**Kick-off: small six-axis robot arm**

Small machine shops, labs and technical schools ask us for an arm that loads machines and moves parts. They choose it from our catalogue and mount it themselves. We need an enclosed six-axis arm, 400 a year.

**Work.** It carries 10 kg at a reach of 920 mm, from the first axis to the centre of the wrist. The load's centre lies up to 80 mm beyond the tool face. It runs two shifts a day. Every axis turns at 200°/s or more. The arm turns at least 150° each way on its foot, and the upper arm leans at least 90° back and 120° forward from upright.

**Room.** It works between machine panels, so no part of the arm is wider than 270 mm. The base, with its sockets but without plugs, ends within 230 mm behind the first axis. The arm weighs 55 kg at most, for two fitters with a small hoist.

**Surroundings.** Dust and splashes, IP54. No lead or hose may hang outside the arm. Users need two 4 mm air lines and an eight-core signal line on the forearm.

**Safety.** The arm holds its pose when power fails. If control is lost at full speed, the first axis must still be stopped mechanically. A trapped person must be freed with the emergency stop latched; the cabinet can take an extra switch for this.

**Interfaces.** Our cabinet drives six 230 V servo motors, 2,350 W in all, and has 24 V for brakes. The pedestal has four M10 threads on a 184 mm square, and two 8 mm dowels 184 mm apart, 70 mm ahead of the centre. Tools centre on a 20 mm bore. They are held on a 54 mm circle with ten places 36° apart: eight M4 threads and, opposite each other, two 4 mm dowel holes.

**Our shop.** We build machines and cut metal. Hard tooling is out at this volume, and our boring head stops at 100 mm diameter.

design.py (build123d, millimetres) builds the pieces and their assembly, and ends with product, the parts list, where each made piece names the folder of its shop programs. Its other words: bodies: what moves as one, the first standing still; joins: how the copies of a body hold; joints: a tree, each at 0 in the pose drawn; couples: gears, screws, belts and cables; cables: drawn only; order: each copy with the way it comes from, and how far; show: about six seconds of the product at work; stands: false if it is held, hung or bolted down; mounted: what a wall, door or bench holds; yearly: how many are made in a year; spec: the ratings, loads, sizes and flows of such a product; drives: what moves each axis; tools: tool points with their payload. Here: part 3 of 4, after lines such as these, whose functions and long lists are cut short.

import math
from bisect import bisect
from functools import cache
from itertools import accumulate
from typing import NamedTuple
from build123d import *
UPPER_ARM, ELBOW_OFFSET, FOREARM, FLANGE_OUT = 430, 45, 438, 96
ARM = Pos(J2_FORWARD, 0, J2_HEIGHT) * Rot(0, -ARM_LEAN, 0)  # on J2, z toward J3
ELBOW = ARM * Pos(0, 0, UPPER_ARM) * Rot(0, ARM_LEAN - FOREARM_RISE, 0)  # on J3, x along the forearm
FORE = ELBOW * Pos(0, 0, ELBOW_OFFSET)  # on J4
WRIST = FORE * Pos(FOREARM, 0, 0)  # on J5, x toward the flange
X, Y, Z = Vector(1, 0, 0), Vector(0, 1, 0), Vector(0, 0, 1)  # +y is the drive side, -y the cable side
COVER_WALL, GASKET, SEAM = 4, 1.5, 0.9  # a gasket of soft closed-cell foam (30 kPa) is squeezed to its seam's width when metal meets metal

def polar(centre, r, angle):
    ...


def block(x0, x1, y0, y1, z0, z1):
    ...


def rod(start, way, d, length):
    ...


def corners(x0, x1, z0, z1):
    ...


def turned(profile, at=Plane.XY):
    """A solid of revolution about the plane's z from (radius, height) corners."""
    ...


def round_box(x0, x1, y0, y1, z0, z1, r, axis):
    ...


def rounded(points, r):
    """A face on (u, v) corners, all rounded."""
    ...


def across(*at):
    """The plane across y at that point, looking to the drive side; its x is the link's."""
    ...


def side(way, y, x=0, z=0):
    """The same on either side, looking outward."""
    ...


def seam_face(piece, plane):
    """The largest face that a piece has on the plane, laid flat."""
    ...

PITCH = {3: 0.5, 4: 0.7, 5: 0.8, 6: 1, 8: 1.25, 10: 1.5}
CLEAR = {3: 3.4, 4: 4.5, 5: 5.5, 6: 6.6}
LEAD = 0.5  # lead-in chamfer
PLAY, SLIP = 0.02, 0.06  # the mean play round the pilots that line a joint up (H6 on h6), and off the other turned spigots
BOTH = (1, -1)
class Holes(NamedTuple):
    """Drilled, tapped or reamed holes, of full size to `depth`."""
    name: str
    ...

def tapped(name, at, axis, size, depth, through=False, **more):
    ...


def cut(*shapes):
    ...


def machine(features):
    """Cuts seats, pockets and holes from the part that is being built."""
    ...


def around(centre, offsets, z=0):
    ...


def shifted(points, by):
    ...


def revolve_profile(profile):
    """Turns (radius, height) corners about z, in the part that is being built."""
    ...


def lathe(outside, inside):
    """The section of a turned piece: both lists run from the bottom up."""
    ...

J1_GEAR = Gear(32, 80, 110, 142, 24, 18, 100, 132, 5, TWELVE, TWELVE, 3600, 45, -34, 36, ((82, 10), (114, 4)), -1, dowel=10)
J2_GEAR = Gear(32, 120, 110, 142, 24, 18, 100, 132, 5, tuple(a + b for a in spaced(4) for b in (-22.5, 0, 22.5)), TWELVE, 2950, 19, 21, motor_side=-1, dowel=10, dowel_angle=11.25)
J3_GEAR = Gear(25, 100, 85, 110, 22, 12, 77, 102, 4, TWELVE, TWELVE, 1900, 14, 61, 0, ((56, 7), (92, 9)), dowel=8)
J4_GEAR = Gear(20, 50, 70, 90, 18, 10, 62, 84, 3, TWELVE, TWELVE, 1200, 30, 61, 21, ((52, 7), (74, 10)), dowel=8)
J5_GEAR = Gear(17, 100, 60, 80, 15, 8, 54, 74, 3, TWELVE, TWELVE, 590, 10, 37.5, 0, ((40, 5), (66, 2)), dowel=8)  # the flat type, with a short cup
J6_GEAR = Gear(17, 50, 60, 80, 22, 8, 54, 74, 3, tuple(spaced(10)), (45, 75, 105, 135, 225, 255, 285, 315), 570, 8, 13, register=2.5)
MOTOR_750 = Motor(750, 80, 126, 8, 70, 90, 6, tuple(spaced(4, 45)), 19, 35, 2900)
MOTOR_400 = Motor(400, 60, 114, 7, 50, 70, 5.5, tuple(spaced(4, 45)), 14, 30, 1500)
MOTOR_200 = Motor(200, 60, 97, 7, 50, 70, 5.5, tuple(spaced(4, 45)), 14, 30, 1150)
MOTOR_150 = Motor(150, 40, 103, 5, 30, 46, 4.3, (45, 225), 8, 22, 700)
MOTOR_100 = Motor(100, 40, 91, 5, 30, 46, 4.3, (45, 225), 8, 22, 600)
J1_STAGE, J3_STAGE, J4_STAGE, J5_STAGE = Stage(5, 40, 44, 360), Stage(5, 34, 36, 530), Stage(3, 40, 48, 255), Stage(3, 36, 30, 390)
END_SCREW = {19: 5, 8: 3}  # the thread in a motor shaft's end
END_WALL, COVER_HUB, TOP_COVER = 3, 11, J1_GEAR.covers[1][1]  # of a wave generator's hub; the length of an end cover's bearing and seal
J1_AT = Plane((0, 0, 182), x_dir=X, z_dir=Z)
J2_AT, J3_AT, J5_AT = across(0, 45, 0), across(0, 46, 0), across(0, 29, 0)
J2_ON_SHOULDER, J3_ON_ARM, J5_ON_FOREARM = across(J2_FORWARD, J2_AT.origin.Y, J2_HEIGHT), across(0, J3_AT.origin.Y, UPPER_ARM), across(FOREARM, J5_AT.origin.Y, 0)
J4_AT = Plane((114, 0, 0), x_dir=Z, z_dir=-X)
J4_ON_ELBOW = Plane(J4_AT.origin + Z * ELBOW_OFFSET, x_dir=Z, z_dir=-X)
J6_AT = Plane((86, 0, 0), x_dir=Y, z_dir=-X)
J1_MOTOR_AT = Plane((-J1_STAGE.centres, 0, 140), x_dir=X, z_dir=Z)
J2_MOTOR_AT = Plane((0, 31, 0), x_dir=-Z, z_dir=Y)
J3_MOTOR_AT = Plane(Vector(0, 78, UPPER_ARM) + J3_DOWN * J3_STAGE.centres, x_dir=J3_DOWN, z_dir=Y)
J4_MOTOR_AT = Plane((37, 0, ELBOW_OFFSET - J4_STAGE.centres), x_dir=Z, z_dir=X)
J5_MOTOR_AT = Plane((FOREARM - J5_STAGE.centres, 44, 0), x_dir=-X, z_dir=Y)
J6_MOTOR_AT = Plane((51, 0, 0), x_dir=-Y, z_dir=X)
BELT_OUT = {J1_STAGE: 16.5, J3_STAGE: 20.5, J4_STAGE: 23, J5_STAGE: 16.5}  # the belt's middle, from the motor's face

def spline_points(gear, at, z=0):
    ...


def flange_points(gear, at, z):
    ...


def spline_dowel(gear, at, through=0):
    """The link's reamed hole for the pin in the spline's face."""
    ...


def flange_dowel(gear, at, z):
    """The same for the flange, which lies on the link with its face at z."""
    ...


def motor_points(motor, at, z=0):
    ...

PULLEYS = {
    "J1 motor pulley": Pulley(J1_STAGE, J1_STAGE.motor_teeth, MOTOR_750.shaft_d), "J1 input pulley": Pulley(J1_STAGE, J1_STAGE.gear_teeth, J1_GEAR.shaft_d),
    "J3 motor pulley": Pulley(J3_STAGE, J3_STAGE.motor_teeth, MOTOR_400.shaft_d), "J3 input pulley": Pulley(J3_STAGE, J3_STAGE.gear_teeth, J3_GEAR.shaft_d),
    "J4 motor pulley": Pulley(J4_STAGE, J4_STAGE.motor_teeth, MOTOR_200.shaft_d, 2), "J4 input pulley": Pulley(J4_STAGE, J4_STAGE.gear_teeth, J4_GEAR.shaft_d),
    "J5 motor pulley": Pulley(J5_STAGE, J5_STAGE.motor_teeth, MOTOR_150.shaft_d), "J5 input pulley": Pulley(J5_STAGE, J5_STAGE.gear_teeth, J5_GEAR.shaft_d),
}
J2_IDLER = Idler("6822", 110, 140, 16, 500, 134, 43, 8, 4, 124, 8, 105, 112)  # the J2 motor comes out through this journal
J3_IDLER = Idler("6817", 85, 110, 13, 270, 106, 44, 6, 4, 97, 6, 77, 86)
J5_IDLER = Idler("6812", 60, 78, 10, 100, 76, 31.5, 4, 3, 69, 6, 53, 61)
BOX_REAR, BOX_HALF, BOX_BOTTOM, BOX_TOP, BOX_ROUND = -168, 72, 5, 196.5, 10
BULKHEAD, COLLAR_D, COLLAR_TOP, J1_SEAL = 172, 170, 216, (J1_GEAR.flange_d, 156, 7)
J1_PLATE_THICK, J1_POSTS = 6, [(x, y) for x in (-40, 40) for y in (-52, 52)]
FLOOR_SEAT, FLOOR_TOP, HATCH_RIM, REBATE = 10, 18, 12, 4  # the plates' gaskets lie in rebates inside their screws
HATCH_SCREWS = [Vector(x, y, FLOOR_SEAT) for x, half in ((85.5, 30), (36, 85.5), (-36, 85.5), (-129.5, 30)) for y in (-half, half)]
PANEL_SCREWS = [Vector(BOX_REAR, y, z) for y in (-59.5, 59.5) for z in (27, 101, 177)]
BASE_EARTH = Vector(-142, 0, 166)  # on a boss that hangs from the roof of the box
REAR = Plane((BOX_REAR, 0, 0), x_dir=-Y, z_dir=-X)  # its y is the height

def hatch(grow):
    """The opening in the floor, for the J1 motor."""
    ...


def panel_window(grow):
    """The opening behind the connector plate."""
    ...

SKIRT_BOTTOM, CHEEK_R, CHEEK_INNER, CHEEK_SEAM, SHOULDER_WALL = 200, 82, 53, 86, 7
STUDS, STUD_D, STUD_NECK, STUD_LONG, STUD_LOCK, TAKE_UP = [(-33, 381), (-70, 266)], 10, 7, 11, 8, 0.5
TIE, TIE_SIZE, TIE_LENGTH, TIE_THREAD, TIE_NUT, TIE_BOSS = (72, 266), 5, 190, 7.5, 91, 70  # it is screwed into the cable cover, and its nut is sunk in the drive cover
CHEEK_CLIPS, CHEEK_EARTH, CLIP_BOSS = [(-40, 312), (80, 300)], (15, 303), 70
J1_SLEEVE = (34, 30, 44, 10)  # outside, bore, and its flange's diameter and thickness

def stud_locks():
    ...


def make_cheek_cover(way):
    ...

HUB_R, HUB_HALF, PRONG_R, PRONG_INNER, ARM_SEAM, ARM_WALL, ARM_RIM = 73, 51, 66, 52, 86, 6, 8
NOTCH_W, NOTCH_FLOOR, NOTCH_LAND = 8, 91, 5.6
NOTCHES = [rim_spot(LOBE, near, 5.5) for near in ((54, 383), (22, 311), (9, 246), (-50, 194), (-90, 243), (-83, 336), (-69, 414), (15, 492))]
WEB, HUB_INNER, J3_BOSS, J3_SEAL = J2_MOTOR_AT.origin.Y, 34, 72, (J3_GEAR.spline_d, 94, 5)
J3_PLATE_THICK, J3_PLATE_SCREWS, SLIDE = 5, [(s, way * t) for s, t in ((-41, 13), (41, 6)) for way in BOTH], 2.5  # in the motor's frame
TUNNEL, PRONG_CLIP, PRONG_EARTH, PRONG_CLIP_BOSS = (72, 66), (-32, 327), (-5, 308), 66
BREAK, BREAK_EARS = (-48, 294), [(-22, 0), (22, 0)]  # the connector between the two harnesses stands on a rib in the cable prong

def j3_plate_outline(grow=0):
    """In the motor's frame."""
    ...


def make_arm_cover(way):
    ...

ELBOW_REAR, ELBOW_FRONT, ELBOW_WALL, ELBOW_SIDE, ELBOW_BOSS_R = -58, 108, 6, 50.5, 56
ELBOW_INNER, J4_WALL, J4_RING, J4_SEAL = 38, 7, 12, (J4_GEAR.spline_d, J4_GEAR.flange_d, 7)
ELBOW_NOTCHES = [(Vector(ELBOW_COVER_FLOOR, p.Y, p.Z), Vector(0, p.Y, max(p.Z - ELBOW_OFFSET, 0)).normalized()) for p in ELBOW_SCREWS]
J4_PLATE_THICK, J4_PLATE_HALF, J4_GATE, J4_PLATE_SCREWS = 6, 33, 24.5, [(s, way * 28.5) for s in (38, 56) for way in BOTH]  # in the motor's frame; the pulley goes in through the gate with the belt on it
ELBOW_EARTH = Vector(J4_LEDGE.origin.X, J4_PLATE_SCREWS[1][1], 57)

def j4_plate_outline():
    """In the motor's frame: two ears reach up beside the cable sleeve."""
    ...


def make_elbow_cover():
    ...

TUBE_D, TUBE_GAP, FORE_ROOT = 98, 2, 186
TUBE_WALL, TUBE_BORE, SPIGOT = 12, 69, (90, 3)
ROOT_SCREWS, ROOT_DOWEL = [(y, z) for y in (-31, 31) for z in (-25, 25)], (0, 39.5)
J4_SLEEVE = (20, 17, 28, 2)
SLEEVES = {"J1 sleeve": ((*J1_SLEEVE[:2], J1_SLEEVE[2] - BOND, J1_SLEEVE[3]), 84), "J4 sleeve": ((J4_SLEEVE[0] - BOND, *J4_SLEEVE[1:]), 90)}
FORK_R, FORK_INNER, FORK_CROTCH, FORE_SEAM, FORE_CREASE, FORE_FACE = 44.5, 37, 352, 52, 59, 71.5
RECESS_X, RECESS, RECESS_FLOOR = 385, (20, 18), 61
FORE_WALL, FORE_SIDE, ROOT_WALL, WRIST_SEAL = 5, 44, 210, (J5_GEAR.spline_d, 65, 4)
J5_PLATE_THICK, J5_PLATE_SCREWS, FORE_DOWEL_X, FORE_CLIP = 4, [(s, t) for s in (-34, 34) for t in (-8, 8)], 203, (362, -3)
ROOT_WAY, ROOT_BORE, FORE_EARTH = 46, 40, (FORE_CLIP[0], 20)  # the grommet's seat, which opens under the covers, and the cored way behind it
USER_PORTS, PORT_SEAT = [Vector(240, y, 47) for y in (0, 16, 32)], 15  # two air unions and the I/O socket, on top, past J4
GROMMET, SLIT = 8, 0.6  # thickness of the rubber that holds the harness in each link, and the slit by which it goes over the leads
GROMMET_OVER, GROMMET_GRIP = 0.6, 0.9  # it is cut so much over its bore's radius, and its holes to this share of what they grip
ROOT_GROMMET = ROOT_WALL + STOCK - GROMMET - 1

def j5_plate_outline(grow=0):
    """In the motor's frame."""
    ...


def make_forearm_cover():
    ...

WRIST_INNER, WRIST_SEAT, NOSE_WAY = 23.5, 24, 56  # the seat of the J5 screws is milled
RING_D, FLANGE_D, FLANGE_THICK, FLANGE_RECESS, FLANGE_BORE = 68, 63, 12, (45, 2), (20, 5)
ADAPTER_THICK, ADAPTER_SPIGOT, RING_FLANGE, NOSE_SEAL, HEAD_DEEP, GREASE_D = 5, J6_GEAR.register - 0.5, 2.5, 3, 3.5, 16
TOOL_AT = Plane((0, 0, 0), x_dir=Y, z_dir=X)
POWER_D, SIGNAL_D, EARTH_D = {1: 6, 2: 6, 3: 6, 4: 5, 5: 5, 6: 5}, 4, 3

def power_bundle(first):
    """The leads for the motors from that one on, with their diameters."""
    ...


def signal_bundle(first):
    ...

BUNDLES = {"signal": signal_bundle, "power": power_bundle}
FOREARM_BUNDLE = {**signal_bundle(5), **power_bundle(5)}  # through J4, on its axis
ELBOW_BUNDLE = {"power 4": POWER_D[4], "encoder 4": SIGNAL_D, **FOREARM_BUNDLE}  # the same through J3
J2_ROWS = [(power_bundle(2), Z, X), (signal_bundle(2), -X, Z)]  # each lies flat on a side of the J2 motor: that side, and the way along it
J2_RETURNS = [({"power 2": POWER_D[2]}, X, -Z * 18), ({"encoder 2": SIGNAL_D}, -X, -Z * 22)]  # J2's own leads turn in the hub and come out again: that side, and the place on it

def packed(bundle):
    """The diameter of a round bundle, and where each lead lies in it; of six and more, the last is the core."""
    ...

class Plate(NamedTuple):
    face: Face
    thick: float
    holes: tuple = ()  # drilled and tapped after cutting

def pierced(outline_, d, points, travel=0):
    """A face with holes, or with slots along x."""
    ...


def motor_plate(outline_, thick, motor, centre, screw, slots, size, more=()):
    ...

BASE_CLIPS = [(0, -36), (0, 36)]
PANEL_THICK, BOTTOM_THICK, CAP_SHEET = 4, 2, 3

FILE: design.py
RECEPTACLE, RECEPTACLE_CUT, RECEPTACLE_HOLES = (-33, 135), (35, 48), [(x, y) for x in (-16, 16) for y in (-35, 35)]  # power: a size 6B bulkhead housing
SOCKET, SOCKET_CUT, SOCKET_HOLES = (14, 135), 20.5, [(x, y) for x in (-11, 11) for y in (-11, 11)]  # signal: an M23 flange socket, which no power plug fits
BOARD, BOARD_CENTRE, BOARD_HOLES, BOARD_STANDOFF = (76, 40, 1.6), (10, 72), [(x, y) for x in (-34.5, 34.5) for y in (-16.5, 16.5)], 10
BATTERY_CENTRE, BATTERY_HOLES = (38, 133), [(0, -33), (0, 33)]
PANEL_PORTS, BUTTON_CENTRE, EARTH_CENTRE = [(42, 39), (24, 39), (6, 39)], (-36, 39), (-6, 104)
GUARD_D, GUARD_BORE, GUARD_HIGH, GUARD_FLOOR, GUARD_HOLE = 21, 17, 16, 1.5, 8.5  # the cup round the brake release, whose tip lies 7 under its rim
WARNING, WARNING_CENTRE = (34, 38, 0.8), (-45, 73)  # the label above the brake release, between its guard and the power receptacle


def panel_screws():
    return [REAR.to_local_coords(p) for p in PANEL_SCREWS]


def panel_outline():
    return rounded(corners(5 - BOX_HALF, BOX_HALF - 5, 19, 185), 8)


def connector_plate():
    face = pierced(pierced(panel_outline(), CLEAR[4], panel_screws()), 4.2, around(BOARD_CENTRE, BOARD_HOLES))
    (x, y), (wide, high) = RECEPTACLE, RECEPTACLE_CUT
    face = (pierced(face, SOCKET_CUT, [SOCKET]) - rounded(corners(x - wide / 2, x + wide / 2, y - high / 2, y + high / 2), 2)).face()
    small = [p for centre, holes in ((RECEPTACLE, RECEPTACLE_HOLES), (SOCKET, SOCKET_HOLES), (BATTERY_CENTRE, BATTERY_HOLES)) for p in around(centre, holes, PANEL_THICK)]
    return Plate(face, PANEL_THICK, (tapped("receptacles and battery", small, Z, 3, PANEL_THICK + 0.1, True), tapped("earth", around(EARTH_CENTRE, [(0, 0)], PANEL_THICK), Z, 4, PANEL_THICK + 0.1, True),
                                     tapped("ports", around((0, 0), [*PANEL_PORTS, BUTTON_CENTRE], PANEL_THICK), Z, 8, PANEL_THICK + 0.1, True, fine=True)))


def j1_plate():
    shape = rounded([(-117, -41), (-55, -41), (-52, -62), (54, -62), (54, 62), (-52, 62), (-55, 41), (-117, 41)], 8)
    return motor_plate(pierced(shape, J1_SLEEVE[0] + 8, [(0, 0)]), J1_PLATE_THICK, MOTOR_750, -J1_STAGE.centres, 5, J1_POSTS, 5,
                       [tapped("cable clips", around((0, 0), BASE_CLIPS, J1_PLATE_THICK), Z, 4, J1_PLATE_THICK + 0.1, True)])


def gasket(face):
    return Plate(face, GASKET)


def grommet(bore, holes=()):
    """It is laid round the leads by its slit and squeezed into the bore of the link that turns, which shuts the slit; it grips the leads there."""
    with BuildSketch() as sketch:
        Circle(bore / 2 + GROMMET_OVER)
        for d, at in holes:
            with Locations(at):
                Circle(GROMMET_GRIP * d / 2, mode=Mode.SUBTRACT)
        with Locations((0, max((y for _, (_, y) in holes), default=0))):
            Rectangle(SLIT, bore, align=(Align.CENTER, Align.MAX), mode=Mode.SUBTRACT)
    return Plate(sketch.sketch.face(), GROMMET)


def j2_grommet():
    """It fills the J2 journal round the motor, with a notch for each row of leads and for each lead that comes back."""
    half = MOTOR_750.frame / 2
    with BuildSketch() as sketch:
        Rectangle(2 * half, 2 * half)
        Circle(0.575 * MOTOR_750.frame, mode=Mode.INTERSECT)
        for bundle, out, aside in (*((bundle, out, Vector()) for bundle, out, _ in J2_ROWS), *J2_RETURNS):
            at, thick = out * half + aside, max(bundle.values())
            with Locations((at.X, at.Z)):
                RectangleRounded(sum(bundle.values()), 2 * thick, min(2, thick / 2 - 0.1), rotation=90 * abs(out.X))
    return Plate((grommet(J2_IDLER.hollow).face - sketch.sketch).face(), GROMMET)


PLATES = {
    "J1 motor plate": j1_plate,
    "J3 motor plate": lambda: motor_plate(j3_plate_outline(), J3_PLATE_THICK, MOTOR_400, 0, 5, J3_PLATE_SCREWS, 4),
    "J4 motor plate": lambda: motor_plate(j4_plate_outline(), J4_PLATE_THICK, MOTOR_200, 0, 5, J4_PLATE_SCREWS, 4),
    "J5 motor plate": lambda: motor_plate(j5_plate_outline(), J5_PLATE_THICK, MOTOR_150, 0, 4, J5_PLATE_SCREWS, 3),
    "Reducer cap": lambda: Plate(pierced(pierced(Face(Wire.make_circle(J2_GEAR.flange_d / 2)), CLEAR[5], flange_points(J2_GEAR, Plane.XY, 0)), GREASE_D, [(0, 0)]), CAP_SHEET),  # its plug gives on the grease and the motor's shaft screw
    "J2 grommet": j2_grommet,
    "J3 grommet": lambda: grommet(J3_IDLER.hollow, [(packed(ELBOW_BUNDLE)[0], (0, 0))]),
    "J4 grommet": lambda: grommet(ROOT_WAY, [(packed(FOREARM_BUNDLE)[0], (0, 0))]),
    "J5 grommet": lambda: grommet(J5_IDLER.hollow, [(d, (0, -p.Y)) for d, (p, _) in zip((SIGNAL_D, POWER_D[6]), MOTOR_100.plugs)]),
    "Connector plate": connector_plate,
    "Bottom plate": lambda: Plate(pierced(hatch(HATCH_RIM - 0.5), CLEAR[4], HATCH_SCREWS), BOTTOM_THICK),
    "Bottom gasket": lambda: gasket((hatch(REBATE - 0.2) - hatch(0)).face()),
    "Connector gasket": lambda: gasket((panel_window(REBATE - 0.2) - panel_window(0)).face()),
    "Nose seal": lambda: Plate(Face(Wire.make_circle(J6_GEAR.flange_d / 2 + 0.5), [Wire.make_circle(RING_D / 2 - 0.5)]), NOSE_SEAL),  # squeezed 14% between nose and ring
    "Cheek gasket": lambda: gasket(seam_face(make_cheek_cover(1), side(1, CHEEK_SEAM + SEAM))),
    "Arm gasket": lambda: gasket(seam_face(make_arm_cover(1), side(1, ARM_SEAM + SEAM))),
    "Elbow gasket": lambda: gasket(seam_face(make_elbow_cover(), Plane.YZ.offset(ELBOW_REAR - SEAM))),
    "Forearm gasket": lambda: gasket(seam_face(make_forearm_cover(), side(1, FORE_SEAM + SEAM))),
}


@cache
def make_plate(name):
    plate = PLATES[name]()
    with BuildPart() as part:
        extrude(plate.face, plate.thick, dir=Z)
        machine(plate.holes)
    return part.part


def guard_profile():
    """It is clamped to the connector plate by the button's hexagon."""
    r, bore, hole = GUARD_D / 2, GUARD_BORE / 2, GUARD_HOLE / 2
    return [(r - LEAD, 0), (r, LEAD), (r, GUARD_HIGH - LEAD), (r - LEAD, GUARD_HIGH)], [(hole, 0), (hole, GUARD_FLOOR), (bore, GUARD_FLOOR), (bore, GUARD_HIGH - LEAD), (bore + LEAD, GUARD_HIGH)]


@cache
def make_guard():
    with BuildPart() as part:
        revolve_profile(lathe(*guard_profile()))
    return part.part


@cache
def make_board():
    """The encoder interface board."""
    with BuildPart() as part:
        with BuildSketch():
            Rectangle(*BOARD[:2])
            with Locations(*BOARD_HOLES):
                Circle(1.6, mode=Mode.SUBTRACT)
        extrude(amount=BOARD[2])
    return part.part


# ---------------------------------------------------------------- standard and bought small parts
HEADS = {3: (5.5, 2.5), 4: (7, 3), 5: (8.5, 4)}  # ISO 4762: head, and key
CLIP_OUT, CLIP_WALL, CLIP_TAB, LUG_THICK = 16, 1.75, 2, 2


@cache
def make_screw(size, length):
    head, socket = HEADS[size]
    with BuildPart() as part:
        revolve_profile([(0, -length), (0.38 * size, -length), (size / 2, 0.12 * size - length), (size / 2, 0), (head / 2, 0), (head / 2, 0.9 * size), (0.45 * head, size), (0, size)])
        with BuildSketch(Plane.XY.offset(size)):
            RegularPolygon(socket / 2, 6, major_radius=False)
        extrude(amount=-0.55 * size, mode=Mode.SUBTRACT)
    return part.part


@cache
def make_set_screw(size, length):
    with BuildPart() as part:
        revolve_profile([(0, -length), (0.38 * size, -length), (size / 2, 0.12 * size - length), (size / 2, 0), (0, 0)])
        with BuildSketch():
            RegularPolygon(size / 4, 6, major_radius=False)
        extrude(amount=-size / 2, mode=Mode.SUBTRACT)
    return part.part


@cache
def make_threaded_rod(size, length):
    with BuildPart() as part:
        revolve_profile([(0, -length), (0.38 * size, -length), (size / 2, 0.12 * size - length), (size / 2, 0), (0, 0)])
    return part.part


@cache
def make_nut(size, flats, high):
    with BuildPart() as part:
        with BuildSketch():
            RegularPolygon(flats / 2, 6, major_radius=False)
            Circle(size / 2, mode=Mode.SUBTRACT)
        extrude(amount=high)
        add(turned([(0, 0), (flats / 2 - 0.05, 0), (flats / 2 + 1, 0.8), (flats / 2 + 1, high - 0.8), (flats / 2 - 0.05, high), (0, high)]), mode=Mode.INTERSECT)
    return part.part


CONE_FLAT = 0.3  # radius at the point of a cone screw


@cache
def make_cone_screw(size, length):
    with BuildPart() as part:
        revolve_profile([(0, -length), (CONE_FLAT, -length), (size / 2, size / 2 - CONE_FLAT - length), (size / 2, 0), (0, 0)])
        with BuildSketch():
            RegularPolygon(size / 4, 6, major_radius=False)
        extrude(amount=-size / 2, mode=Mode.SUBTRACT)
    return part.part


@cache
def make_dowel(d, length):
    with BuildPart() as part:
        revolve_profile([(0, 0), (0.4 * d, 0), (d / 2, d / 10), (d / 2, length - d / 10), (0.4 * d, length), (0, length)])
    return part.part


# A pilot centres each joint face, so its dowel only clocks it: a diamond pin, with its lands across the radius. With 0.04 of play, the hole may lie 0.1 nearer the pilot or further off
DIAMOND_TIGHT, DIAMOND_LAND, DIAMOND_FLANK = 0.03, 0.2, 30  # of the shank, which is pressed into aluminium; the lands' width over the diameter; degrees at which the flanks fall back


@cache
def make_diamond_pin(d, length):
    """The lower half is its round shank; the head bears on two lands toward +y and -y."""
    shank, head, land, lead = (d + DIAMOND_TIGHT) / 2, (d - PLAY) / 2, DIAMOND_LAND * d / 2, d / 10
    slope = math.tan(math.radians(DIAMOND_FLANK))
    wide = land + slope * math.sqrt(head ** 2 - land ** 2)
    with BuildPart() as part:
        revolve_profile([(0, 0), (shank - lead, 0), (shank, lead), (shank, length / 2), (head, length / 2), (head, length - lead), (head - lead, length), (0, length)])
        with BuildSketch(Plane.XY.offset(length / 2)) as relief:
            Circle(d)
            Polygon((wide, 0), (0, wide / slope), (-wide, 0), (0, -wide / slope), align=None, mode=Mode.SUBTRACT)
        extrude(relief.sketch, length / 2, mode=Mode.SUBTRACT)
    return part.part


@cache
def make_bush(bore, outside, length):
    with BuildPart() as part:
        revolve_profile(corners(bore / 2, outside / 2, 0, length))
    return part.part


@cache
def make_plug(d):
    """A cup that is pushed into a hole, bottom first."""
    with BuildPart() as part:
        revolve_profile([(0, 0), (d / 2 - 0.4, 0), (d / 2 + 0.15, 0.5), (d / 2 + 0.15, 4), (d / 2 - 0.8, 4), (d / 2 - 0.8, 1), (0, 1)])
    return part.part


GREASE_LIP = (1, 0.8)  # how far each lip of a grease plug laps its wall, and its thickness


@cache
def make_grease_plug():
    """A blind grommet, with z = 0 on the grease side of its wall. One lip holds it against the pressure of a warm reducer, the other against a push from outside."""
    r, (lap, thick), wall = GREASE_D / 2, GREASE_LIP, CAP_SHEET
    half = [(r - LEAD, -thick), (r + lap, -thick / 2), (r + lap, 0), (r + 0.15, 0)]
    with BuildPart() as part:
        revolve_profile([*half, *((x, wall - z) for x, z in half[::-1]), (0, wall + thick), (0, wall - 0.5), (r - 2, wall - 0.5), (r - 2, -thick)])
    return part.part


def clip_centre(bore):
    return Vector(CLIP_OUT, 0, bore / 2 + CLIP_WALL + 0.1)


@cache
def make_clip(bore):
    with BuildPart() as part:
        add(block(-5, CLIP_OUT, -5, 5, 0, CLIP_TAB) + rod(clip_centre(bore) - Y * 5, Y, bore + 2 * CLIP_WALL, 10))
        cut(rod(clip_centre(bore) - Y * 6, Y, bore, 12), rod((0, 0, -1), Z, CLEAR[4], 4))
    return part.part


@cache
def make_receptacle():
    """Flange, collar with the pins of its locking lever, and the insert that reaches through the plate."""
    with BuildPart() as part:
        with BuildSketch():
            RectangleRounded(43, 80, 4)
            with Locations(*RECEPTACLE_HOLES):
                Circle(CLEAR[3] / 2, mode=Mode.SUBTRACT)
        extrude(amount=4)
        add([round_box(-21.5, 21.5, -30, 30, 3, 29, 4, Axis.Z), round_box(-17, 17, -23.5, 23.5, -14, 1, 2.5, Axis.Z), rod((-24, 0, 20), X, 6, 48)])
        cut(round_box(-17.5, 17.5, -25, 25, 14, 30, 2, Axis.Z) - round_box(-14, 14, -19, 19, 0, 25, 1.5, Axis.Z))
    return part.part


@cache
def make_socket():
    """Flange, M23 barrel with its key, and the insert that reaches through the plate."""
    with BuildPart() as part:
        with BuildSketch():
            RectangleRounded(29, 29, 3)
            with Locations(*SOCKET_HOLES):
                Circle(CLEAR[3] / 2, mode=Mode.SUBTRACT)
        extrude(amount=4)
        revolve_profile([(0, -14), (10, -14), (10, 1), (11.5, 1), (11.5, 22), (9.5, 22), (9.5, 12), (0, 12)])
        add(block(-1, 1, 8, 10, 11, 21))
    return part.part


BREAK_HALF, BREAK_HIGH, BREAK_ENDS, BREAK_SEAM = 17, 21, (-24, 21), 5  # the mated pair lies along y, with its ears on y = 0


@cache
def make_break_socket():
    """Housing with two ears, a keyed mouth and the catch for the plug's latch."""
    with BuildPart() as part:
        with BuildSketch():
            RectangleRounded(2 * BREAK_EARS[1][0] + 9, 2 * BREAK_SEAM, 3)
            with Locations(*BREAK_EARS):
                Circle(CLEAR[4] / 2, mode=Mode.SUBTRACT)
        extrude(amount=CLIP_TAB)
        add(round_box(-BREAK_HALF, BREAK_HALF, BREAK_ENDS[0], BREAK_SEAM, 0, BREAK_HIGH, 2, Axis.Y))
        with BuildSketch(Plane.YZ):
            Polygon((-6, BREAK_HIGH), (-3, BREAK_HIGH), (-6, BREAK_HIGH + 0.8), align=None)
        extrude(amount=2, both=True)
        cut(break_nose(0.1))
    return part.part


def break_nose(play):
    half, bottom, top = BREAK_HALF - 1.5 + play, 1.5 - play, BREAK_HIGH - 1.5 + play
    return round_box(-half, half, -BREAK_SEAM - play, BREAK_SEAM, bottom, top, 1, Axis.Y) - block(5 + play, 8 - play, -20, 20, 0, 4 - play)


@cache
def make_break_plug():
    """Hood, nose and latch."""
    with BuildPart() as part:
        add([round_box(-BREAK_HALF, BREAK_HALF, BREAK_SEAM, BREAK_ENDS[1], 0, BREAK_HIGH, 2, Axis.Y), break_nose(0)])
        add([block(-4, 4, -8, 12, BREAK_HIGH + 0.2, BREAK_HIGH + 1.4), block(-4, 4, 9, 12, BREAK_HIGH, BREAK_HIGH + 1)])
        cut(block(-2.2, 2.2, -6.05, -2.5, BREAK_HIGH, BREAK_HIGH + 2))
    return part.part


END_BUSH = (16, 28, 6, 8)  # bore, diameter and length of its rounded mouth, and its length on the sleeve


@cache
def make_end_bush():
    """z = 0 is the end of the sleeve."""
    (bore, mouth, nose, grip), seat = END_BUSH, J4_SLEEVE[0] / 2 - 0.07
    with BuildPart() as part:
        with BuildSketch(Plane.XZ) as section:
            Polygon((bore / 2, -nose), (mouth / 2, -nose), (mouth / 2, 2 - nose), (seat + 1.5, -2), (seat + 1.5, grip), (seat + LEAD, grip), (seat, grip - LEAD), (seat, 0), (bore / 2, 0), align=None)
            fillet(section.vertices().sort_by_distance((bore / 2, -nose, 0))[0], nose - 1)
        revolve(section.sketch, Axis.Z)
    return part.part


@cache
def make_port(air):
    """A push-in union for 4 mm tube, or an eight-pole socket."""
    with BuildPart() as part:
        with BuildSketch():
            RegularPolygon(5.5, 6, major_radius=False)
        extrude(amount=3)
        revolve_profile([(0, -9), (4, -9), (4, 1), (4.8, 1), (4.8, 10 if air else 8), (0, 10 if air else 8)])
        cut(rod((0, 0, -10), Z, 4.1, 21) if air else rod((0, 0, 4), Z, 7, 5))
    return part.part


@cache
def make_button():
    with BuildPart() as part:
        with BuildSketch():
            RegularPolygon(5.5, 6, major_radius=False)
        extrude(amount=3)
        revolve_profile([(0, -14), (3.2, -14), (3.2, -9), (4, -9), (4, 4), (2.8, 4), (2.8, 7), (0, 7.5)])
        add([block(x - 0.7, x + 0.7, -0.3, 0.3, -19, -13) for x in (-2.1, 2.1)])
    return part.part


@cache
def make_warning_label():
    """Its lettering is not drawn."""
    with BuildPart() as part:
        with BuildSketch():
            RectangleRounded(*WARNING[:2], 3)
        extrude(amount=WARNING[2])
    return part.part


@cache
def make_battery():
    """The holder of a 14.5 x 50.5 cell."""
    with BuildPart() as part:
        add(block(-8.5, 8.5, -29, 29, 0, 16) + block(-5, 5, -37, 37, 0, 2))
        machine([Holes("tabs", around((0, 0), BATTERY_HOLES, 2), Z, CLEAR[3], 2)])
    return part.part


@cache
def make_lug():
    with BuildPart() as part:
        add(rod((0, 0, 0), Z, 8, LUG_THICK) + block(-1.8, 1.8, 0, 9, 0, 1) + rod((0, 6, 2), Y, 3.8, 5))
        cut(rod((0, 0, -1), Z, 4.3, 4))
    return part.part


# ---------------------------------------------------------------- where the copies go
FRAMES = {"base": Pos(), "shoulder": Pos(), "upper arm": ARM, "elbow": ELBOW, "forearm": FORE, "wrist": WRIST, "flange": WRIST}


def on(body, plane, z=0):
    return FRAMES[body] * plane.offset(z).location


def facing(body, points, way):
    return [on(body, Plane(p, z_dir=way)) for p in points]


def world(place, *point):
    return [round(v, 3) + 0.0 for v in (place * Pos(*point)).position]


def heading(place, way=Z):
    return [round(v, 5) + 0.0 for v in (place * Pos(way)).position - place.position]


GEAR_AT = {1: on("base", J1_AT), 2: on("upper arm", J2_AT), 3: on("elbow", J3_AT), 4: on("forearm", J4_AT), 5: on("wrist", J5_AT), 6: on("wrist", J6_AT)}
FLEX_AT = {**GEAR_AT, 2: on("shoulder", J2_ON_SHOULDER), 3: on("upper arm", J3_ON_ARM)}
MOTOR_AT = {1: on("base", J1_MOTOR_AT), 2: on("upper arm", J2_MOTOR_AT), 3: on("upper arm", J3_MOTOR_AT), 4: on("elbow", J4_MOTOR_AT), 5: on("forearm", J5_MOTOR_AT), 6: on("wrist", J6_MOTOR_AT)}
GEARS = dict(enumerate((J1_GEAR, J2_GEAR, J3_GEAR, J4_GEAR, J5_GEAR, J6_GEAR), 1))
MOTORS = dict(enumerate((MOTOR_750, MOTOR_750, MOTOR_400, MOTOR_200, MOTOR_150, MOTOR_100), 1))
STAGES = {1: J1_STAGE, 3: J3_STAGE, 4: J4_STAGE, 5: J5_STAGE}
CAM_AT = {**FLEX_AT, 2: GEAR_AT[2] * Rot(0, 0, 90), 6: GEAR_AT[6] * Rot(0, 0, 180)}  # keyed to the motor's shaft on J2 and J6
TOWARD_GEAR = {1: 0, 3: 180, 4: 0, 5: 180}
BELT_AT = {n: MOTOR_AT[n] * Pos(0, 0, BELT_OUT[stage]) * Rot(0, 0, TOWARD_GEAR[n]) for n, stage in STAGES.items()}
MOTOR_PULLEY_AT = {n: MOTOR_AT[n] * Pos(0, 0, BELT_OUT[stage]) for n, stage in STAGES.items()}
INPUT_PULLEY_AT = {n: Plane((BELT_AT[n] * Pos(stage.centres, 0, 0)).position, x_dir=heading(CAM_AT[n], X), z_dir=heading(MOTOR_AT[n], -Z)).location for n, stage in STAGES.items()}
IDLERS = {2: (J2_IDLER, "upper arm"), 3: (J3_IDLER, "elbow"), 5: (J5_IDLER, "wrist")}
IDLER_AT = {n: on(body, side(-1, 0)) for n, (_, body) in IDLERS.items()}
BEARING_AT = {n: IDLER_AT[n] * Pos(0, 0, idler.start) for n, (idler, _) in IDLERS.items()}
PANEL_OUT, PANEL_IN, TOOL = on("base", REAR, PANEL_THICK), on("base", REAR), on("wrist", TOOL_AT)
FLIP, SQUEEZE = Rot(0, 180, 0), (GASKET - SEAM) / 2
BOARD_AT = PANEL_IN * Pos(*BOARD_CENTRE, PANEL_THICK - BOARD_STANDOFF) * FLIP
BUTTON_AT = PANEL_OUT * Pos(*BUTTON_CENTRE, GUARD_FLOOR)
BATTERY_AT = PANEL_IN * Pos(*BATTERY_CENTRE) * FLIP
LUGS = [("base", Plane(REAR.from_local_coords(EARTH_CENTRE), x_dir=Y, z_dir=X), 6),  # body, seat and screw length: the connector plate, then each casting
        ("base", Plane(BASE_EARTH, x_dir=Y, z_dir=-X), 8),
        ("shoulder", Plane((CHEEK_EARTH[0], -CLIP_BOSS, CHEEK_EARTH[1]), x_dir=-X, z_dir=-Y), 8),
        ("upper arm", Plane((PRONG_EARTH[0], -PRONG_CLIP_BOSS, PRONG_EARTH[1]), x_dir=-X, z_dir=-Y), 8),
        ("elbow", Plane(ELBOW_EARTH, x_dir=Z - Y, z_dir=-X), 8),
        ("forearm", Plane((FORE_EARTH[0], -FORE_SIDE - 3, FORE_EARTH[1]), x_dir=Z, z_dir=-Y), 6)]
BREAK_AT = on("upper arm", side(-1, PRONG_CLIP_BOSS, *BREAK))

J4_MOUTH = J4_AT.origin.X + TUBE_WALL - SLEEVES["J4 sleeve"][1]
LUG_AT = [on(body, plane) for body, plane, _ in LUGS]
PORT_AT = [PANEL_OUT * Pos(*p) for p in PANEL_PORTS] + facing("forearm", USER_PORTS, Z)
GROMMET_Y = {2: 56, 3: 57, 5: 33}  # the inner face of each, on the cable side
GROMMET_AT = {**{n: IDLER_AT[n] * Pos(0, 0, y) for n, y in GROMMET_Y.items()}, 4: on("forearm", Plane.YZ, ROOT_GROMMET)}


class Clip(NamedTuple):
    """A lined P-clip of its bundle's diameter, which it grips."""
    body: str
    plane: Plane
    bore: int
    kind: str = "Cable clip"

    @property
    def piece(self):
        return f"{self.kind} {self.bore}"


CLIPS = {**{f"base {kind}": Clip("base", Plane((x, y, J1_MOTOR_AT.origin.Z), x_dir=Y * y, z_dir=-Z), packed(bundle(2))[0]) for (kind, bundle), (x, y) in zip(BUNDLES.items(), BASE_CLIPS)},
         **{f"cheek {kind}": Clip("shoulder", Plane((x, -CLIP_BOSS, z), x_dir=X * -x, z_dir=-Y), packed(bundle(2))[0]) for (kind, bundle), (x, z) in zip(BUNDLES.items(), CHEEK_CLIPS)},
         "prong": Clip("upper arm", Plane((PRONG_CLIP[0], -PRONG_CLIP_BOSS, PRONG_CLIP[1]), x_dir=-X, z_dir=-Y), packed(ELBOW_BUNDLE)[0]),
         # J6's two leads turn freely in this one, so that J5's twist spreads from grommet to grommet
         "forearm": Clip("forearm", Plane((FORE_CLIP[0], -FORE_SIDE - 3, FORE_CLIP[1]), x_dir=-Z, z_dir=-Y), 12, "Cable guide")}


def clip_places(piece):
    return [on(clip.body, clip.plane) for clip in CLIPS.values() if clip.piece == piece]


STUD_AT = [at for way in BOTH for at in facing("shoulder", [Vector(x, way * CHEEK_SEAM, z) for x, z in STUDS], Y * -way)]
TIE_AT = on("shoulder", across(TIE[0], 0, TIE[1]))
FORE_SIDES = [FORE, FORE * Rot(180, 0, 0)]
PLUG_AT = facing("forearm", [Vector(FORK_CROTCH - 4.5, y, z) for y, z in ROOT_SCREWS], X)


class Screws(NamedTuple):
    """A set of screws: the body that carries them, and the face under each head."""
    body: str
    size: int
    length: float
    at: list
    kind: str = "Screw"

    @property
    def piece(self):
        return f"{self.kind} M{self.size}x{self.length}"


def pattern(place, points, flip=False):
    return [place * Pos(*p) * (FLIP if flip else Pos()) for p in points]


def spline_screws(n, body, length, grip):
    return Screws(body, GEARS[n].screw, length, pattern(GEAR_AT[n], spline_points(GEARS[n], Plane.XY, -grip), True))


def flange_screws(n, body, length, z):
    return Screws(body, GEARS[n].screw, length, pattern(FLEX_AT[n], flange_points(GEARS[n], Plane.XY, z), z <= GEARS[n].spline_length))


def motor_screws(n, body, size, length):
    return Screws(body, size, length, pattern(MOTOR_AT[n], motor_points(MOTORS[n], Plane.XY, -MOTORS[n].flange), True))


def journal_screws(n, length):
    idler, body = IDLERS[n]
    return Screws(body, idler.screw, length, facing(body, idler.points(idler.floor + idler.thick), -Y))


def set_screw(body, name, place):
    pulley = PULLEYS[name]
    length = max(k for k in (4, 5, 8) if k < pulley.tip - pulley.belt.deep - pulley.bore / 2)
    return Screws(body, pulley.belt.set_screw, length, [place * Pos(0, pulley.bore / 2 + length, 0) * Rot(-90, 0, 0)], "Set screw")


# All screws take a sealing thread locker, which also shuts the tapped holes that run through a wall.
SCREWS = {
    "J1 spline": spline_screws(1, "base", 20, J1_AT.origin.Z - BULKHEAD),
    "J1 flange": flange_screws(1, "shoulder", 30, J1_GEAR.spline_length),
    "J1 motor": motor_screws(1, "base", 5, 14),
    "J1 plate": Screws("base", 5, 16, facing("base", around((0, 0), J1_POSTS, J1_MOTOR_AT.origin.Z), -Z)),
    "J2 spline": spline_screws(2, "upper arm", 25, J2_AT.origin.Y - WEB),
    "J2 flange": flange_screws(2, "shoulder", 30, J2_GEAR.length + CAP_SHEET),
    "J2 motor": motor_screws(2, "upper arm", 5, 16),
    "J2 shaft end": Screws("J2 rotor", 5, 12, [MOTOR_AT[2] * Pos(0, 0, MOTOR_750.shaft_length + END_WALL)]),
    "J2 journal": journal_screws(2, 16),
    "J3 spline": spline_screws(3, "elbow", 16, J3_AT.origin.Y - ELBOW_INNER),
    "J3 flange": flange_screws(3, "upper arm", 20, J3_GEAR.length),
    "J3 motor": motor_screws(3, "upper arm", 5, 12),
    "J3 plate": Screws("upper arm", 4, 12, pattern(MOTOR_AT[3], around((0, 0), J3_PLATE_SCREWS, J3_PLATE_THICK))),
    "J3 journal": journal_screws(3, 12),
    "J4 spline": spline_screws(4, "forearm", 20, TUBE_WALL),
    "J4 flange": flange_screws(4, "elbow", 16, J4_GEAR.spline_length),
    "J4 motor": motor_screws(4, "elbow", 5, 12),
    "J4 plate": Screws("elbow", 4, 12, pattern(MOTOR_AT[4], around((0, 0), J4_PLATE_SCREWS), True)),
    "forearm root": Screws("forearm", 5, 30, facing("forearm", [Vector(ROOT_WALL, y, z) for y, z in ROOT_SCREWS], X)),
    "J5 spline": spline_screws(5, "wrist", 12, J5_AT.origin.Y - WRIST_SEAT),
    "J5 flange": flange_screws(5, "forearm", 14, J5_GEAR.length),
    "J5 motor": motor_screws(5, "forearm", 4, 10),
    "J5 plate": Screws("forearm", 3, 10, pattern(MOTOR_AT[5], around((0, 0), J5_PLATE_SCREWS, J5_PLATE_THICK))),
    "J5 journal": journal_screws(5, 10),
    "J6 spline": spline_screws(6, "flange", 12, FLANGE_OUT - HEAD_DEEP - J6_AT.origin.X),
    "J6 flange": flange_screws(6, "wrist", 25, J6_GEAR.spline_length - RING_FLANGE),
    "J6 motor": motor_screws(6, "wrist", 4, 10),
    "J6 shaft end": Screws("J6 rotor", 3, 10, [MOTOR_AT[6] * Pos(0, 0, MOTOR_100.shaft_length + END_WALL)]),
    **{f"J{n} motor pulley": set_screw(f"J{n} rotor", f"J{n} motor pulley", MOTOR_PULLEY_AT[n]) for n in STAGES},
    **{f"J{n} input pulley": set_screw(f"J{n} input", f"J{n} input pulley", INPUT_PULLEY_AT[n]) for n in STAGES},
    **{f"{body} clips": Screws(body, 4, 6 if body == "forearm" else 8, [on(body, clip.plane, CLIP_TAB) for clip in CLIPS.values() if clip.body == body]) for body, *_ in CLIPS.values()},
    **{f"arm cover {way}": Screws("upper arm", 3, 12, facing("upper arm", [p + Y * way * NOTCH_FLOOR for p, _ in NOTCHES], Y * way)) for way in BOTH},
    **{f"forearm cover {way}": Screws("forearm", 4, 16, facing("forearm", [Vector(RECESS_X, way * RECESS_FLOOR, 0)], Y * way)) for way in BOTH},
    **{f"studs {k}": Screws("shoulder", 4, 16, [at * Pos(0, 0, STUD_LONG) for at in STUD_AT[2 * k - 2:2 * k]]) for k in (1, 2)},
    "stud locks": Screws("shoulder", 5, 8, facing("shoulder", shifted(stud_locks(), -X * (STUD_NECK / 2 + TAKE_UP + CONE_FLAT + 8)), -X), "Cone screw"),
    "elbow cover": Screws("elbow", 3, 16, facing("elbow", [p for p, _ in ELBOW_NOTCHES], -X)),
    "harness socket": Screws("upper arm", 4, 8, pattern(BREAK_AT, around((0, 0), BREAK_EARS, CLIP_TAB))),
    "bottom plate": Screws("base", 4, 8, facing("base", shifted(HATCH_SCREWS, -Z * BOTTOM_THICK), -Z)),
    "connector plate": Screws("base", 4, 10, facing("base", shifted(PANEL_SCREWS, -X * PANEL_THICK), -X)),
    "receptacles": Screws("base", 3, 8, pattern(PANEL_OUT, around(RECEPTACLE, RECEPTACLE_HOLES, 4) + around(SOCKET, SOCKET_HOLES, 4))),
    "board": Screws("base", 3, 6, pattern(BOARD_AT, around((0, 0), BOARD_HOLES, BOARD[2]))),
    "battery": Screws("base", 3, 6, pattern(BATTERY_AT, around((0, 0), BATTERY_HOLES, 2))),
    **{f"earth {k}": Screws(body, 4, length, [on(body, plane, LUG_THICK)]) for k, (body, plane, length) in enumerate(LUGS, 1)},
}


def every(size, length, kind="Screw"):
    """The places of all screws of one size."""
    return [at for screws in SCREWS.values() if screws.piece == f"{kind} M{size}x{length}" for at in screws.at]


def copies(name):
    """The names of one set's screws."""
    piece, names = SCREWS[name].piece, list(SCREWS)
    before = sum(len(SCREWS[other].at) for other in names[:names.index(name)] if SCREWS[other].piece == piece)
    return [f"{piece}-{before + k + 1}" for k in range(len(SCREWS[name].at))]


class Dowel(NamedTuple):
    """A diamond pin. It is pressed half way into its link, with a ridge toward the pilot's centre, and clocks what is bolted on there."""
    body: str
    link: str
    hole: Holes
    length: float
    centre: Vector

    @property
    def piece(self):
        return f"Dowel {self.hole.d}x{self.length}"

    @property
    def at(self):
        spot, axis = self.hole.at[0], self.hole.axis
        return on(self.body, Plane(spot, x_dir=axis.cross(spot - self.centre).cross(axis), z_dir=axis), -self.length / 2)


DOWELS = {
    **{f"J{n} spline": Dowel(body, link, spline_dowel(GEARS[n], at), GEARS[n].dowel, at.origin)
       for n, body, link, at in ((1, "base", "Base", J1_AT), (2, "upper arm", "Upper arm", J2_AT), (3, "elbow", "Elbow", J3_AT), (4, "forearm", "Forearm tube", J4_AT), (5, "wrist", "Wrist", J5_AT))},
    **{f"J{n} flange": Dowel(body, link, flange_dowel(GEARS[n], at, GEARS[n].spline_length if n in IDLERS else GEARS[n].length), GEARS[n].dowel, at.origin)
       for n, body, link, at in ((1, "shoulder", "Shoulder", J1_AT), (2, "shoulder", "Shoulder", J2_ON_SHOULDER), (3, "upper arm", "Upper arm", J3_ON_ARM), (4, "elbow", "Elbow", J4_ON_ELBOW), (5, "forearm", "Forearm", J5_ON_FOREARM))},
    "forearm root": Dowel("forearm", "Forearm tube", Holes("dowel", [Vector(FORE_ROOT + SPIGOT[1] - 0.3, *ROOT_DOWEL)], X, 4, 4), 8, X * FORE_ROOT),
}


def dowel_places(d, length):
    return [dowel.at for dowel in DOWELS.values() if (dowel.hole.d, dowel.length) == (d, length)]


def copy_of(table, name):
    """The name of a clip's or a dowel's copy."""
    alike = [other for other in table if table[other].piece == table[name].piece]
    return f"{table[name].piece}-{alike.index(name) + 1}"


# ---------------------------------------------------------------- harness
# It is made up in two pieces, which meet at the connector in the cable prong; their plugs pass each way singly. The upper one takes the twist of J3 to J5, and is renewed through the covers alone.
# Its plug comes back through the J3 journal and goes through a new J4 belt. Every joint flexes it between two grips, never at a plug, and it is laid untwisted at the middle of each range:
# J1 between the clips in base and cheek, J2 from there to its grommet (the power leads by a service loop), J5 from grommet to grommet;
# J3 over a coil of 465 from the prong's clip to its grommet (137.5 degrees each way, 300 a metre), J4 over the 530 from there to the forearm's grommet (190 degrees, 360 a metre).
ENCODER_PLUGS, LINK_PLUG, BATTERY_PLUG, PLUG_HEIGHT = [(x, y) for y in (11, -11) for x in (-23, -7, 9)], (23, 0), (32, 0), 8  # on the board
ARM_POWER, ARM_SIGNAL, ARM_EARTH = "orange rubber", "green rubber", "yellow rubber"


def via(body, point, way, row=None):
    """A point of a cable's way, in its link's frame. With `row`, a bundle lies flat along that direction."""
    place = FRAMES[body]
    return body, Vector(world(place, *point)), Vector(heading(place, Vector(way).normalized())), row and Vector(heading(place, row))


def end_at(body, place, point, way):
    return body, Vector(world(place, *point)), Vector(heading(place, way.normalized())), None


def in_clip(name, way):
    clip = CLIPS[name]
    return via(clip.body, clip.plane.from_local_coords(clip_centre(clip.bore)), way)


def slack(way, body, points, last):
    """A way, carried on through points in a link's frame to the last one."""
    stations = [way[-1][1], *(Vector(world(FRAMES[body], *p)) for p in points), last[1]]
    line = Edge.make_spline(stations, [way[-1][2], last[2]], parameters=[0, *accumulate((b - a).length for a, b in zip(stations, stations[1:]))], scale=False)
    count = round(line.length / 16)
    return [*way, *((body, line @ (k / count), line % (k / count), None) for k in range(1, count)), last]


def strand(name, *stretches, first=Y + Z):
    """One lead along (way, bundle) stretches, for as long as it is in their bundles; it drifts to its place in each."""
    points, place = [], None
    for way, bundle in (stretch for stretch in stretches if name in stretch[1]):
        own, sizes = Vector(packed(bundle)[1][name]), list(bundle.values())
        rank = (sum(sizes) - bundle[name]) / 2 - sum(sizes[:list(bundle).index(name)])
        for body, at, along, row in way:
            first = (row or first - along * first.dot(along)).normalized()
            place = place + (own - place) * min((at - points[-1][1]).length / 50, 1) if points else own
            points.append((body, at + (first * rank if row else first * place.X + along.cross(first) * place.Y), along, None))
    return points


def through_base(way, x, clip, first, bight):
    """From behind the connector plate in a bight that lets it be laid open, past the J1 motor and its clip, down in a loop that takes the twist, and up the sleeve."""
    return [*slack([first], "base", bight, in_clip(clip, X)), via("base", (48, way * 48, 100), (0.2, way * -0.25, -1)),
            via("base", (28 + x, way * 24, 56), (-0.75, way * -0.65, 0)), via("base", (x, 0, 100), Z), via("base", (x, 0, 145), Z), via("shoulder", (x, 0, 236), Z)]


def beside_motor(bundle, out, row):
    """Through the J2 grommet and along the motor."""
    return [via("upper arm", out * (MOTOR_750.frame + max(bundle.values())) / 2 - Y * y, Y, row) for y in (GROMMET_Y[2] + GROMMET, 36)]


def hairpin(way, returned, inside, outside, plug):
    """Round in the hub, back through the J2 grommet, and to the plug on the motor's end."""
    bundle, out, aside = returned
    notch_ = [via("upper arm", out * (MOTOR_750.frame + max(bundle.values())) / 2 + aside - Y * y, -Y) for y in (GROMMET_Y[2], GROMMET_Y[2] + GROMMET)]
    return slack([*slack(way, "upper arm", inside, notch_[0]), notch_[1]], "upper arm", outside, plug)


def into_prong(x):
    """From the neck through the window."""
    return [via("upper arm", (x, -14, 180), (0, -0.45, 1)), via("upper arm", (x, -47, 222), (0, -0.7, 0.7))]


def at_break(end, x=0):
    return end_at("upper arm", BREAK_AT, (x, BREAK_ENDS[end], BREAK_HIGH / 2), Y)


POWER_BIGHT = via("base", (-133, 40, 72), (0, 0.3, -1)), [(-121, 48, 45), (-49, 63, 45), (-40, 79, 69), (-38, 71, 113)]
SIGNAL_BIGHT = via("base", (-134, -6, 127), Z), [(-136, -21, 153), (-140, -45, 149), (-140, -52, 80), (-112, -49, 49), (-69, -55, 60), (-40, -53, 109)]
POWER_J1 = ([*through_base(1, 6.9, "base power", *POWER_BIGHT), via("shoulder", (24, -28, 263), (0.6, -0.8, 0.05))], power_bundle(2))
POWER_CHEEK = ([via("shoulder", (52, -64, 273), (0.5, -0.6, 0.6))], power_bundle(2))
# The power leads and the earth are laced together, and make a service loop of one turn under the cheek cover: it closes as the arm leans back, and opens as the arm leans forward
J2_LOOP = [(57, -85, 323), (22, -93, 335), (-11, -94, 307), (-4, -98, 277), (23, -101, 270), (52, -100, 289), (79, -96, 325)]
POWER_J2 = ([*slack([in_clip("cheek power", Z)], "shoulder", J2_LOOP, via("shoulder", (102, -92, 364), (0.4, 0, 0.9))),
             via("upper arm", (27, -100, 38), (-0.85, 0.35, 0.4), (0.8, 0.3, 0.5)), *beside_motor(*J2_ROWS[0])], power_bundle(2))
POWER_NECK = ([via("upper arm", (-10, 4, 85), (-0.35, 0.1, 1))], power_bundle(3))
POWER_PRONG, POWER_BREAK = (into_prong(-32), power_bundle(4)), ([at_break(0, 8)], power_bundle(4))
SIGNAL_J2 = ([*through_base(-1, -7.6, "base signal", *SIGNAL_BIGHT), via("shoulder", (-14, -28, 262), (-0.25, -1, 0.05)), via("shoulder", (-22, -64, 274), (-0.1, -0.7, 0.7)), in_clip("cheek signal", Z),
              via("shoulder", (4, -100, 346), (1, -0.3, 0.35)), via("shoulder", (56, -103, 356), (1, 0, 0.3)), via("shoulder", (75, -103, 385), (-0.15, 0, 1)), via("upper arm", (0, -103.5, 12), (-1, 0, 0)),
              via("upper arm", (-35, -94, 4), (-0.7, 0.7, -0.2), Z), *beside_motor(*J2_ROWS[1])], signal_bundle(2))
SIGNAL_NECK = ([via("upper arm", (-52, 10, 45), (-0.15, 0.1, 1))], signal_bundle(3))
SIGNAL_BREAK = ([*into_prong(-55), at_break(0, -8)], signal_bundle(4))
POWER_WAY, SIGNAL_WAY = (POWER_J1, POWER_CHEEK, POWER_J2, POWER_NECK, POWER_PRONG, POWER_BREAK), (SIGNAL_J2, SIGNAL_NECK, SIGNAL_BREAK)

J3_COIL = [(-51, -81, 378), (-42, -85, 429), (-21, -87, 457), (12, -87, 461), (36, -84, 436), (33, -82, 397), (14, -86, 355), (-14, -92, 346), (-40, -98, 365), (-38, -99, 400), (-14, -93, 422)]
J4_COIL = [(4, -35, 9), (16, -21, 39), (11, -13, 61), (-8, 9, 75), (-28, 28, 66), (-53, 33, 45), (-70, 16, 32), (-71, -10, 30), (-53, -29, 37), (-27, -27, 47), (0, -7, 48)]
J3_GRIP = [via("elbow", (0, -y, 0), Y) for y in (GROMMET_Y[3] + GROMMET, GROMMET_Y[3])]
J4_GRIP = [via("forearm", (x, 0, 0), X) for x in (ROOT_GROMMET, ROOT_GROMMET + GROMMET)]
J3_TWIST = ([*slack([at_break(1), in_clip("prong", Z)], "upper arm", J3_COIL, J3_GRIP[0]), J3_GRIP[1]], ELBOW_BUNDLE)
J4_TWIST = ([*slack(J3_GRIP[1:], "elbow", J4_COIL, via("elbow", (J4_MOUTH - END_BUSH[2], 0, ELBOW_OFFSET), X))[1:], via("forearm", (J4_AT.origin.X + TUBE_WALL, 0, 0), X), *J4_GRIP], FOREARM_BUNDLE)
J5_TWIST = (slack(J4_GRIP[1:], "forearm", [(245, 8, -5), (270, -1, -22), (280, -24, -32), (295, -52, -26), (325, -61, -17)], in_clip("forearm", X))[1:], {"power 6": POWER_D[6], "encoder 6": SIGNAL_D})
MOTOR_BODY = {1: "base", 2: "upper arm", 3: "upper arm", 4: "elbow", 5: "forearm", 6: "wrist"}
LEAD_WAYS = {  # where each motor's lead runs alone, in its link's frame
    "power 1": [(-125, 34, 104), (-113, 37, 67), (-122, 17, 34), (-120, -24, 24), (-97, -56, 25), (-62, -56, 24), (-44, -37, 22)],
    "encoder 1": [(-125, -25, 98), (-120, 4, 111), (-134, 30, 93), (-138, 31, 52), (-117, 44, 25), (-82, 61, 24), (-49, 47, 24)],
    "power 2": ([(23, -11, 43), (45, 2, 29), (56, -4, 4), (52, -26, -15)], [(39, -82, -24), (25, -89, -33)]),
    "encoder 2": ([(-48, -21, 9), (-55, -18, -10), (-49, -32, -24)], [(-40, -78, -26), (-27, -88, -33)]),
    "power 4": [(-8, -36, 9), (-12, -30, 23), (-26, -20, 35), (-42, -10, 30)],
    "encoder 4": [(-13, -36, 8), (-18, -19, 30), (-27, -9, 37), (-42, 2, 32)],
    "power 5": [], "encoder 5": [],
    "power 6": [(387, -59, -20), (410, -63, -5), (428, -59, -3)],
    "encoder 6": [(388, -55, -18), (414, -64, -11), (432, -58, 0)],
}


def upper_strand(name, *stretches):
    return strand(name, *(stretches or (J3_TWIST, J4_TWIST, J5_TWIST)), first=X + Y * 2)


def motor_lead(n, power):
    """Its runs: from the power receptacle, or from the board, along the trunk and then on the motor's own link to its plug. From J4 on, the connector parts it in two."""
    start = end_at("base", PANEL_OUT, (RECEPTACLE[0] + 7 * (n % 2) - 3.5, RECEPTACLE[1] + 6 * n - 24, -14), -Z) if power else end_at("base", BOARD_AT, (*ENCODER_PLUGS[n - 1], BOARD[2] + PLUG_HEIGHT), Z)
    name, body, plug = f"{('encoder', 'power')[power]} {n}", MOTOR_BODY[n], end_at(MOTOR_BODY[n], MOTOR_AT[n], *MOTORS[n].plugs[power])
    if n == 1:
        return [slack([start], body, LEAD_WAYS[name], plug)]
    turn, r = (-Z, 20 + 6 * ((n - 1) // 2)) if power else (Z, 14 + 6 * (n > 3))
    bend = [via("base", start[1] + (X * s + turn * (1 - c)) * r, X * c + turn * s) for c, s in (polar((0, 0), 1, a) for a in (30, 60, 90))]
    lower = [start, *bend, *strand(name, *(POWER_WAY if power else SIGNAL_WAY))]
    if n == 2:
        return [hairpin(lower, J2_RETURNS[not power], *LEAD_WAYS[name], plug)]
    if n == 3:
        return [[*lower, via(body, (-57 if power else -43, -20, 185), (0, -0.2, 1)), plug]]
    if n == 6:
        grip = via(body, (0, -GROMMET_Y[5] - GROMMET, -MOTORS[n].plugs[power][0].Y), Y)
        return [lower, [*slack(upper_strand(name), "forearm", LEAD_WAYS[name], grip), plug]]
    return [lower, slack(upper_strand(name), body, LEAD_WAYS[name], plug)]


def user_line(k, name):
    """From the connector plate to the connector in the prong, and from there to the top of the forearm."""
    return [[end_at("base", PORT_AT[k], (0, 0, -9), -Z), via("base", (-136 + 6 * k, -PANEL_PORTS[k][0] + 8, 66), (0.15, 0.4, 1)), *strand(name, *SIGNAL_WAY)],
            slack(upper_strand(name), "forearm", [], end_at("forearm", PORT_AT[3 + k], (0, 0, -9), Z))]


def earth_leads():
    """From the receptacle's earth contact, lug by lug and through the connector, as far as the forearm. The one from the plate to the base is a service loop of 220."""
    to, off = (lambda k, way=way: end_at(LUGS[k][0], LUG_AT[k], (0, 11, 2), way) for way in (-Y, Y))
    along, coil = (lambda *stretches: strand("earth", *stretches)), upper_strand("earth", J3_TWIST, J4_TWIST)[len(J3_TWIST[0]) + 7:]
    return [[end_at("base", PANEL_OUT, (RECEPTACLE[0] + 12, RECEPTACLE[1] + 18, -14), -Z), via("base", (-141, 19, 142), (0, -0.3, -1)), via("base", (-149, 13, 130), (-0.85, -0.4, -0.35)), to(0)],
            slack([off(0)], "base", [(-149, 9, 160), (-145, 22, 173), (-135, 44, 174), (-122, 56, 156), (-120, 39, 127), (-136, 9, 130)], to(1)),
            [off(1), via("base", (-136, 16, 128), (0.2, 0.7, -0.7)), *along(POWER_J1), via("shoulder", (22, -56, 268), (-0.3, -0.85, 0.45)), to(2)],
            [off(2), via("shoulder", (36, -78, 272), X), *along(POWER_J2, POWER_NECK, POWER_PRONG), to(3)],
            slack([off(3)], "upper arm", [(-7, -71, 268), (-14, -73, 255), (-28, -75, 253)], at_break(0, 8)),
            slack(upper_strand("earth", J3_TWIST), "elbow", [(2, -44, 6), (8, -38, 35), (4, -27, 57), (16, -13, 78), (33, -12, 76)], to(4)),
            slack([*slack([off(4)], "elbow", [(32, -5, 78), (12, 5, 81)], coil[0]), *coil[1:]], "forearm", [(253, -2, 12), (281, -17, 27), (311, -40, 27)], to(5))]


def jumper(a, b, out=24):
    """A short lead behind the connector plate, between two ends that point inward."""
    middle, way = (a[1] + b[1]) / 2 + X * out, (b[1] - a[1]).normalized()
    return [a, ("base", middle, way, None), (b[0], b[1], -b[2], None)]


def panel_leads():
    power, signal = (lambda x, y, centre=centre: end_at("base", PANEL_OUT, (centre[0] + x, centre[1] + y, -14), -Z) for centre in (RECEPTACLE, SOCKET))
    board = lambda at: end_at("base", BOARD_AT, (*at, BOARD[2] + PLUG_HEIGHT), Z)
    return [(6, "grey rubber", jumper(signal(0, 0), board(LINK_PLUG))),
            *((1.5, colour, jumper(end_at("base", BATTERY_AT, (0, y - 24, 16), Z), board((BATTERY_PLUG[0], y)), 12)) for colour, y in (("red rubber", -1), ("black rubber", 1))),
            *((1.5, "blue rubber", jumper(power(12, -18 + x), end_at("base", BUTTON_AT, (x, 0, -19), -Z))) for x in (-2.1, 2.1))]


def cable(d, finish, points):
    return {"d": d, "finish": finish, "through": [[body, [round(v, 2) for v in at], [round(v, 3) for v in way]] for body, at, way, _ in points]}


# ---------------------------------------------------------------- parts list
def made(name, material, finish, **more):
    return {name: {"folder": name.lower().replace(" ", "_"), "material": material, "finish": finish, **more}}


def bought(name, what, finish, material, grams, **more):
    return {name: {"bought": what, "finish": finish, "material": material, "grams": grams, **more}}


def thread(size, start, way, depth, male=False, pitch=None):
    return {"male": male, "d": size, "pitch": pitch or PITCH[size], "from": [round(v, 3) for v in start], "to": [round(v, 3) for v in start + way * depth]}

def motor_parts(motor):
    what, end = f"AC servo motor 230 V {motor.watts} W 3000 rpm with shaft oil seal, 24 V brake and absolute encoder", END_SCREW.get(motor.shaft_d)
    shares = {"Stator": (0.55, "black paint", "steel"), "Brake": (0.22, "dark grey paint", "steel"), "Encoder": (0.05, "black plastic", "PA6-GF30"), "Rotor": (0.18, "steel", "steel")}
    parts = {k: v for part, (share, *look) in shares.items() for k, v in bought(f"{part} {motor.watts} W", what, *look, round(share * motor.grams)).items()}
    if end:
        parts[f"Rotor {motor.watts} W"]["threads"] = [thread(end, Z * motor.shaft_length, -Z, 2.5 * end + 1.5)]
    return parts


def reducer_parts(n, gear):
    kind = "keyed hub with Oldham coupling" if not gear.covers else ("hollow shaft" if gear.hollow else "input shaft") + " in two bearings, sealed at both ends"
    what = f"strain wave reducer, {'flat ' * (gear is J5_GEAR)}hat type, size {gear.size}, {gear.ratio}:1, crossed-roller bearing, {kind}"
    spline, flex, cam = (round(share * gear.grams) for share in ((0.38, 0.44, 0.18) if gear.covers else (0.46, 0.35, 0.19)))
    return {**bought(f"J{n} circular spline", what, "steel", "steel", spline, threads=[thread(gear.screw, p, Z, gear.thread) for p in spline_points(gear, Plane.XY)]),
            **bought(f"J{n} flexspline", what, "steel", "steel", flex), **bought(f"J{n} wave generator", what, "steel", "steel", cam)}
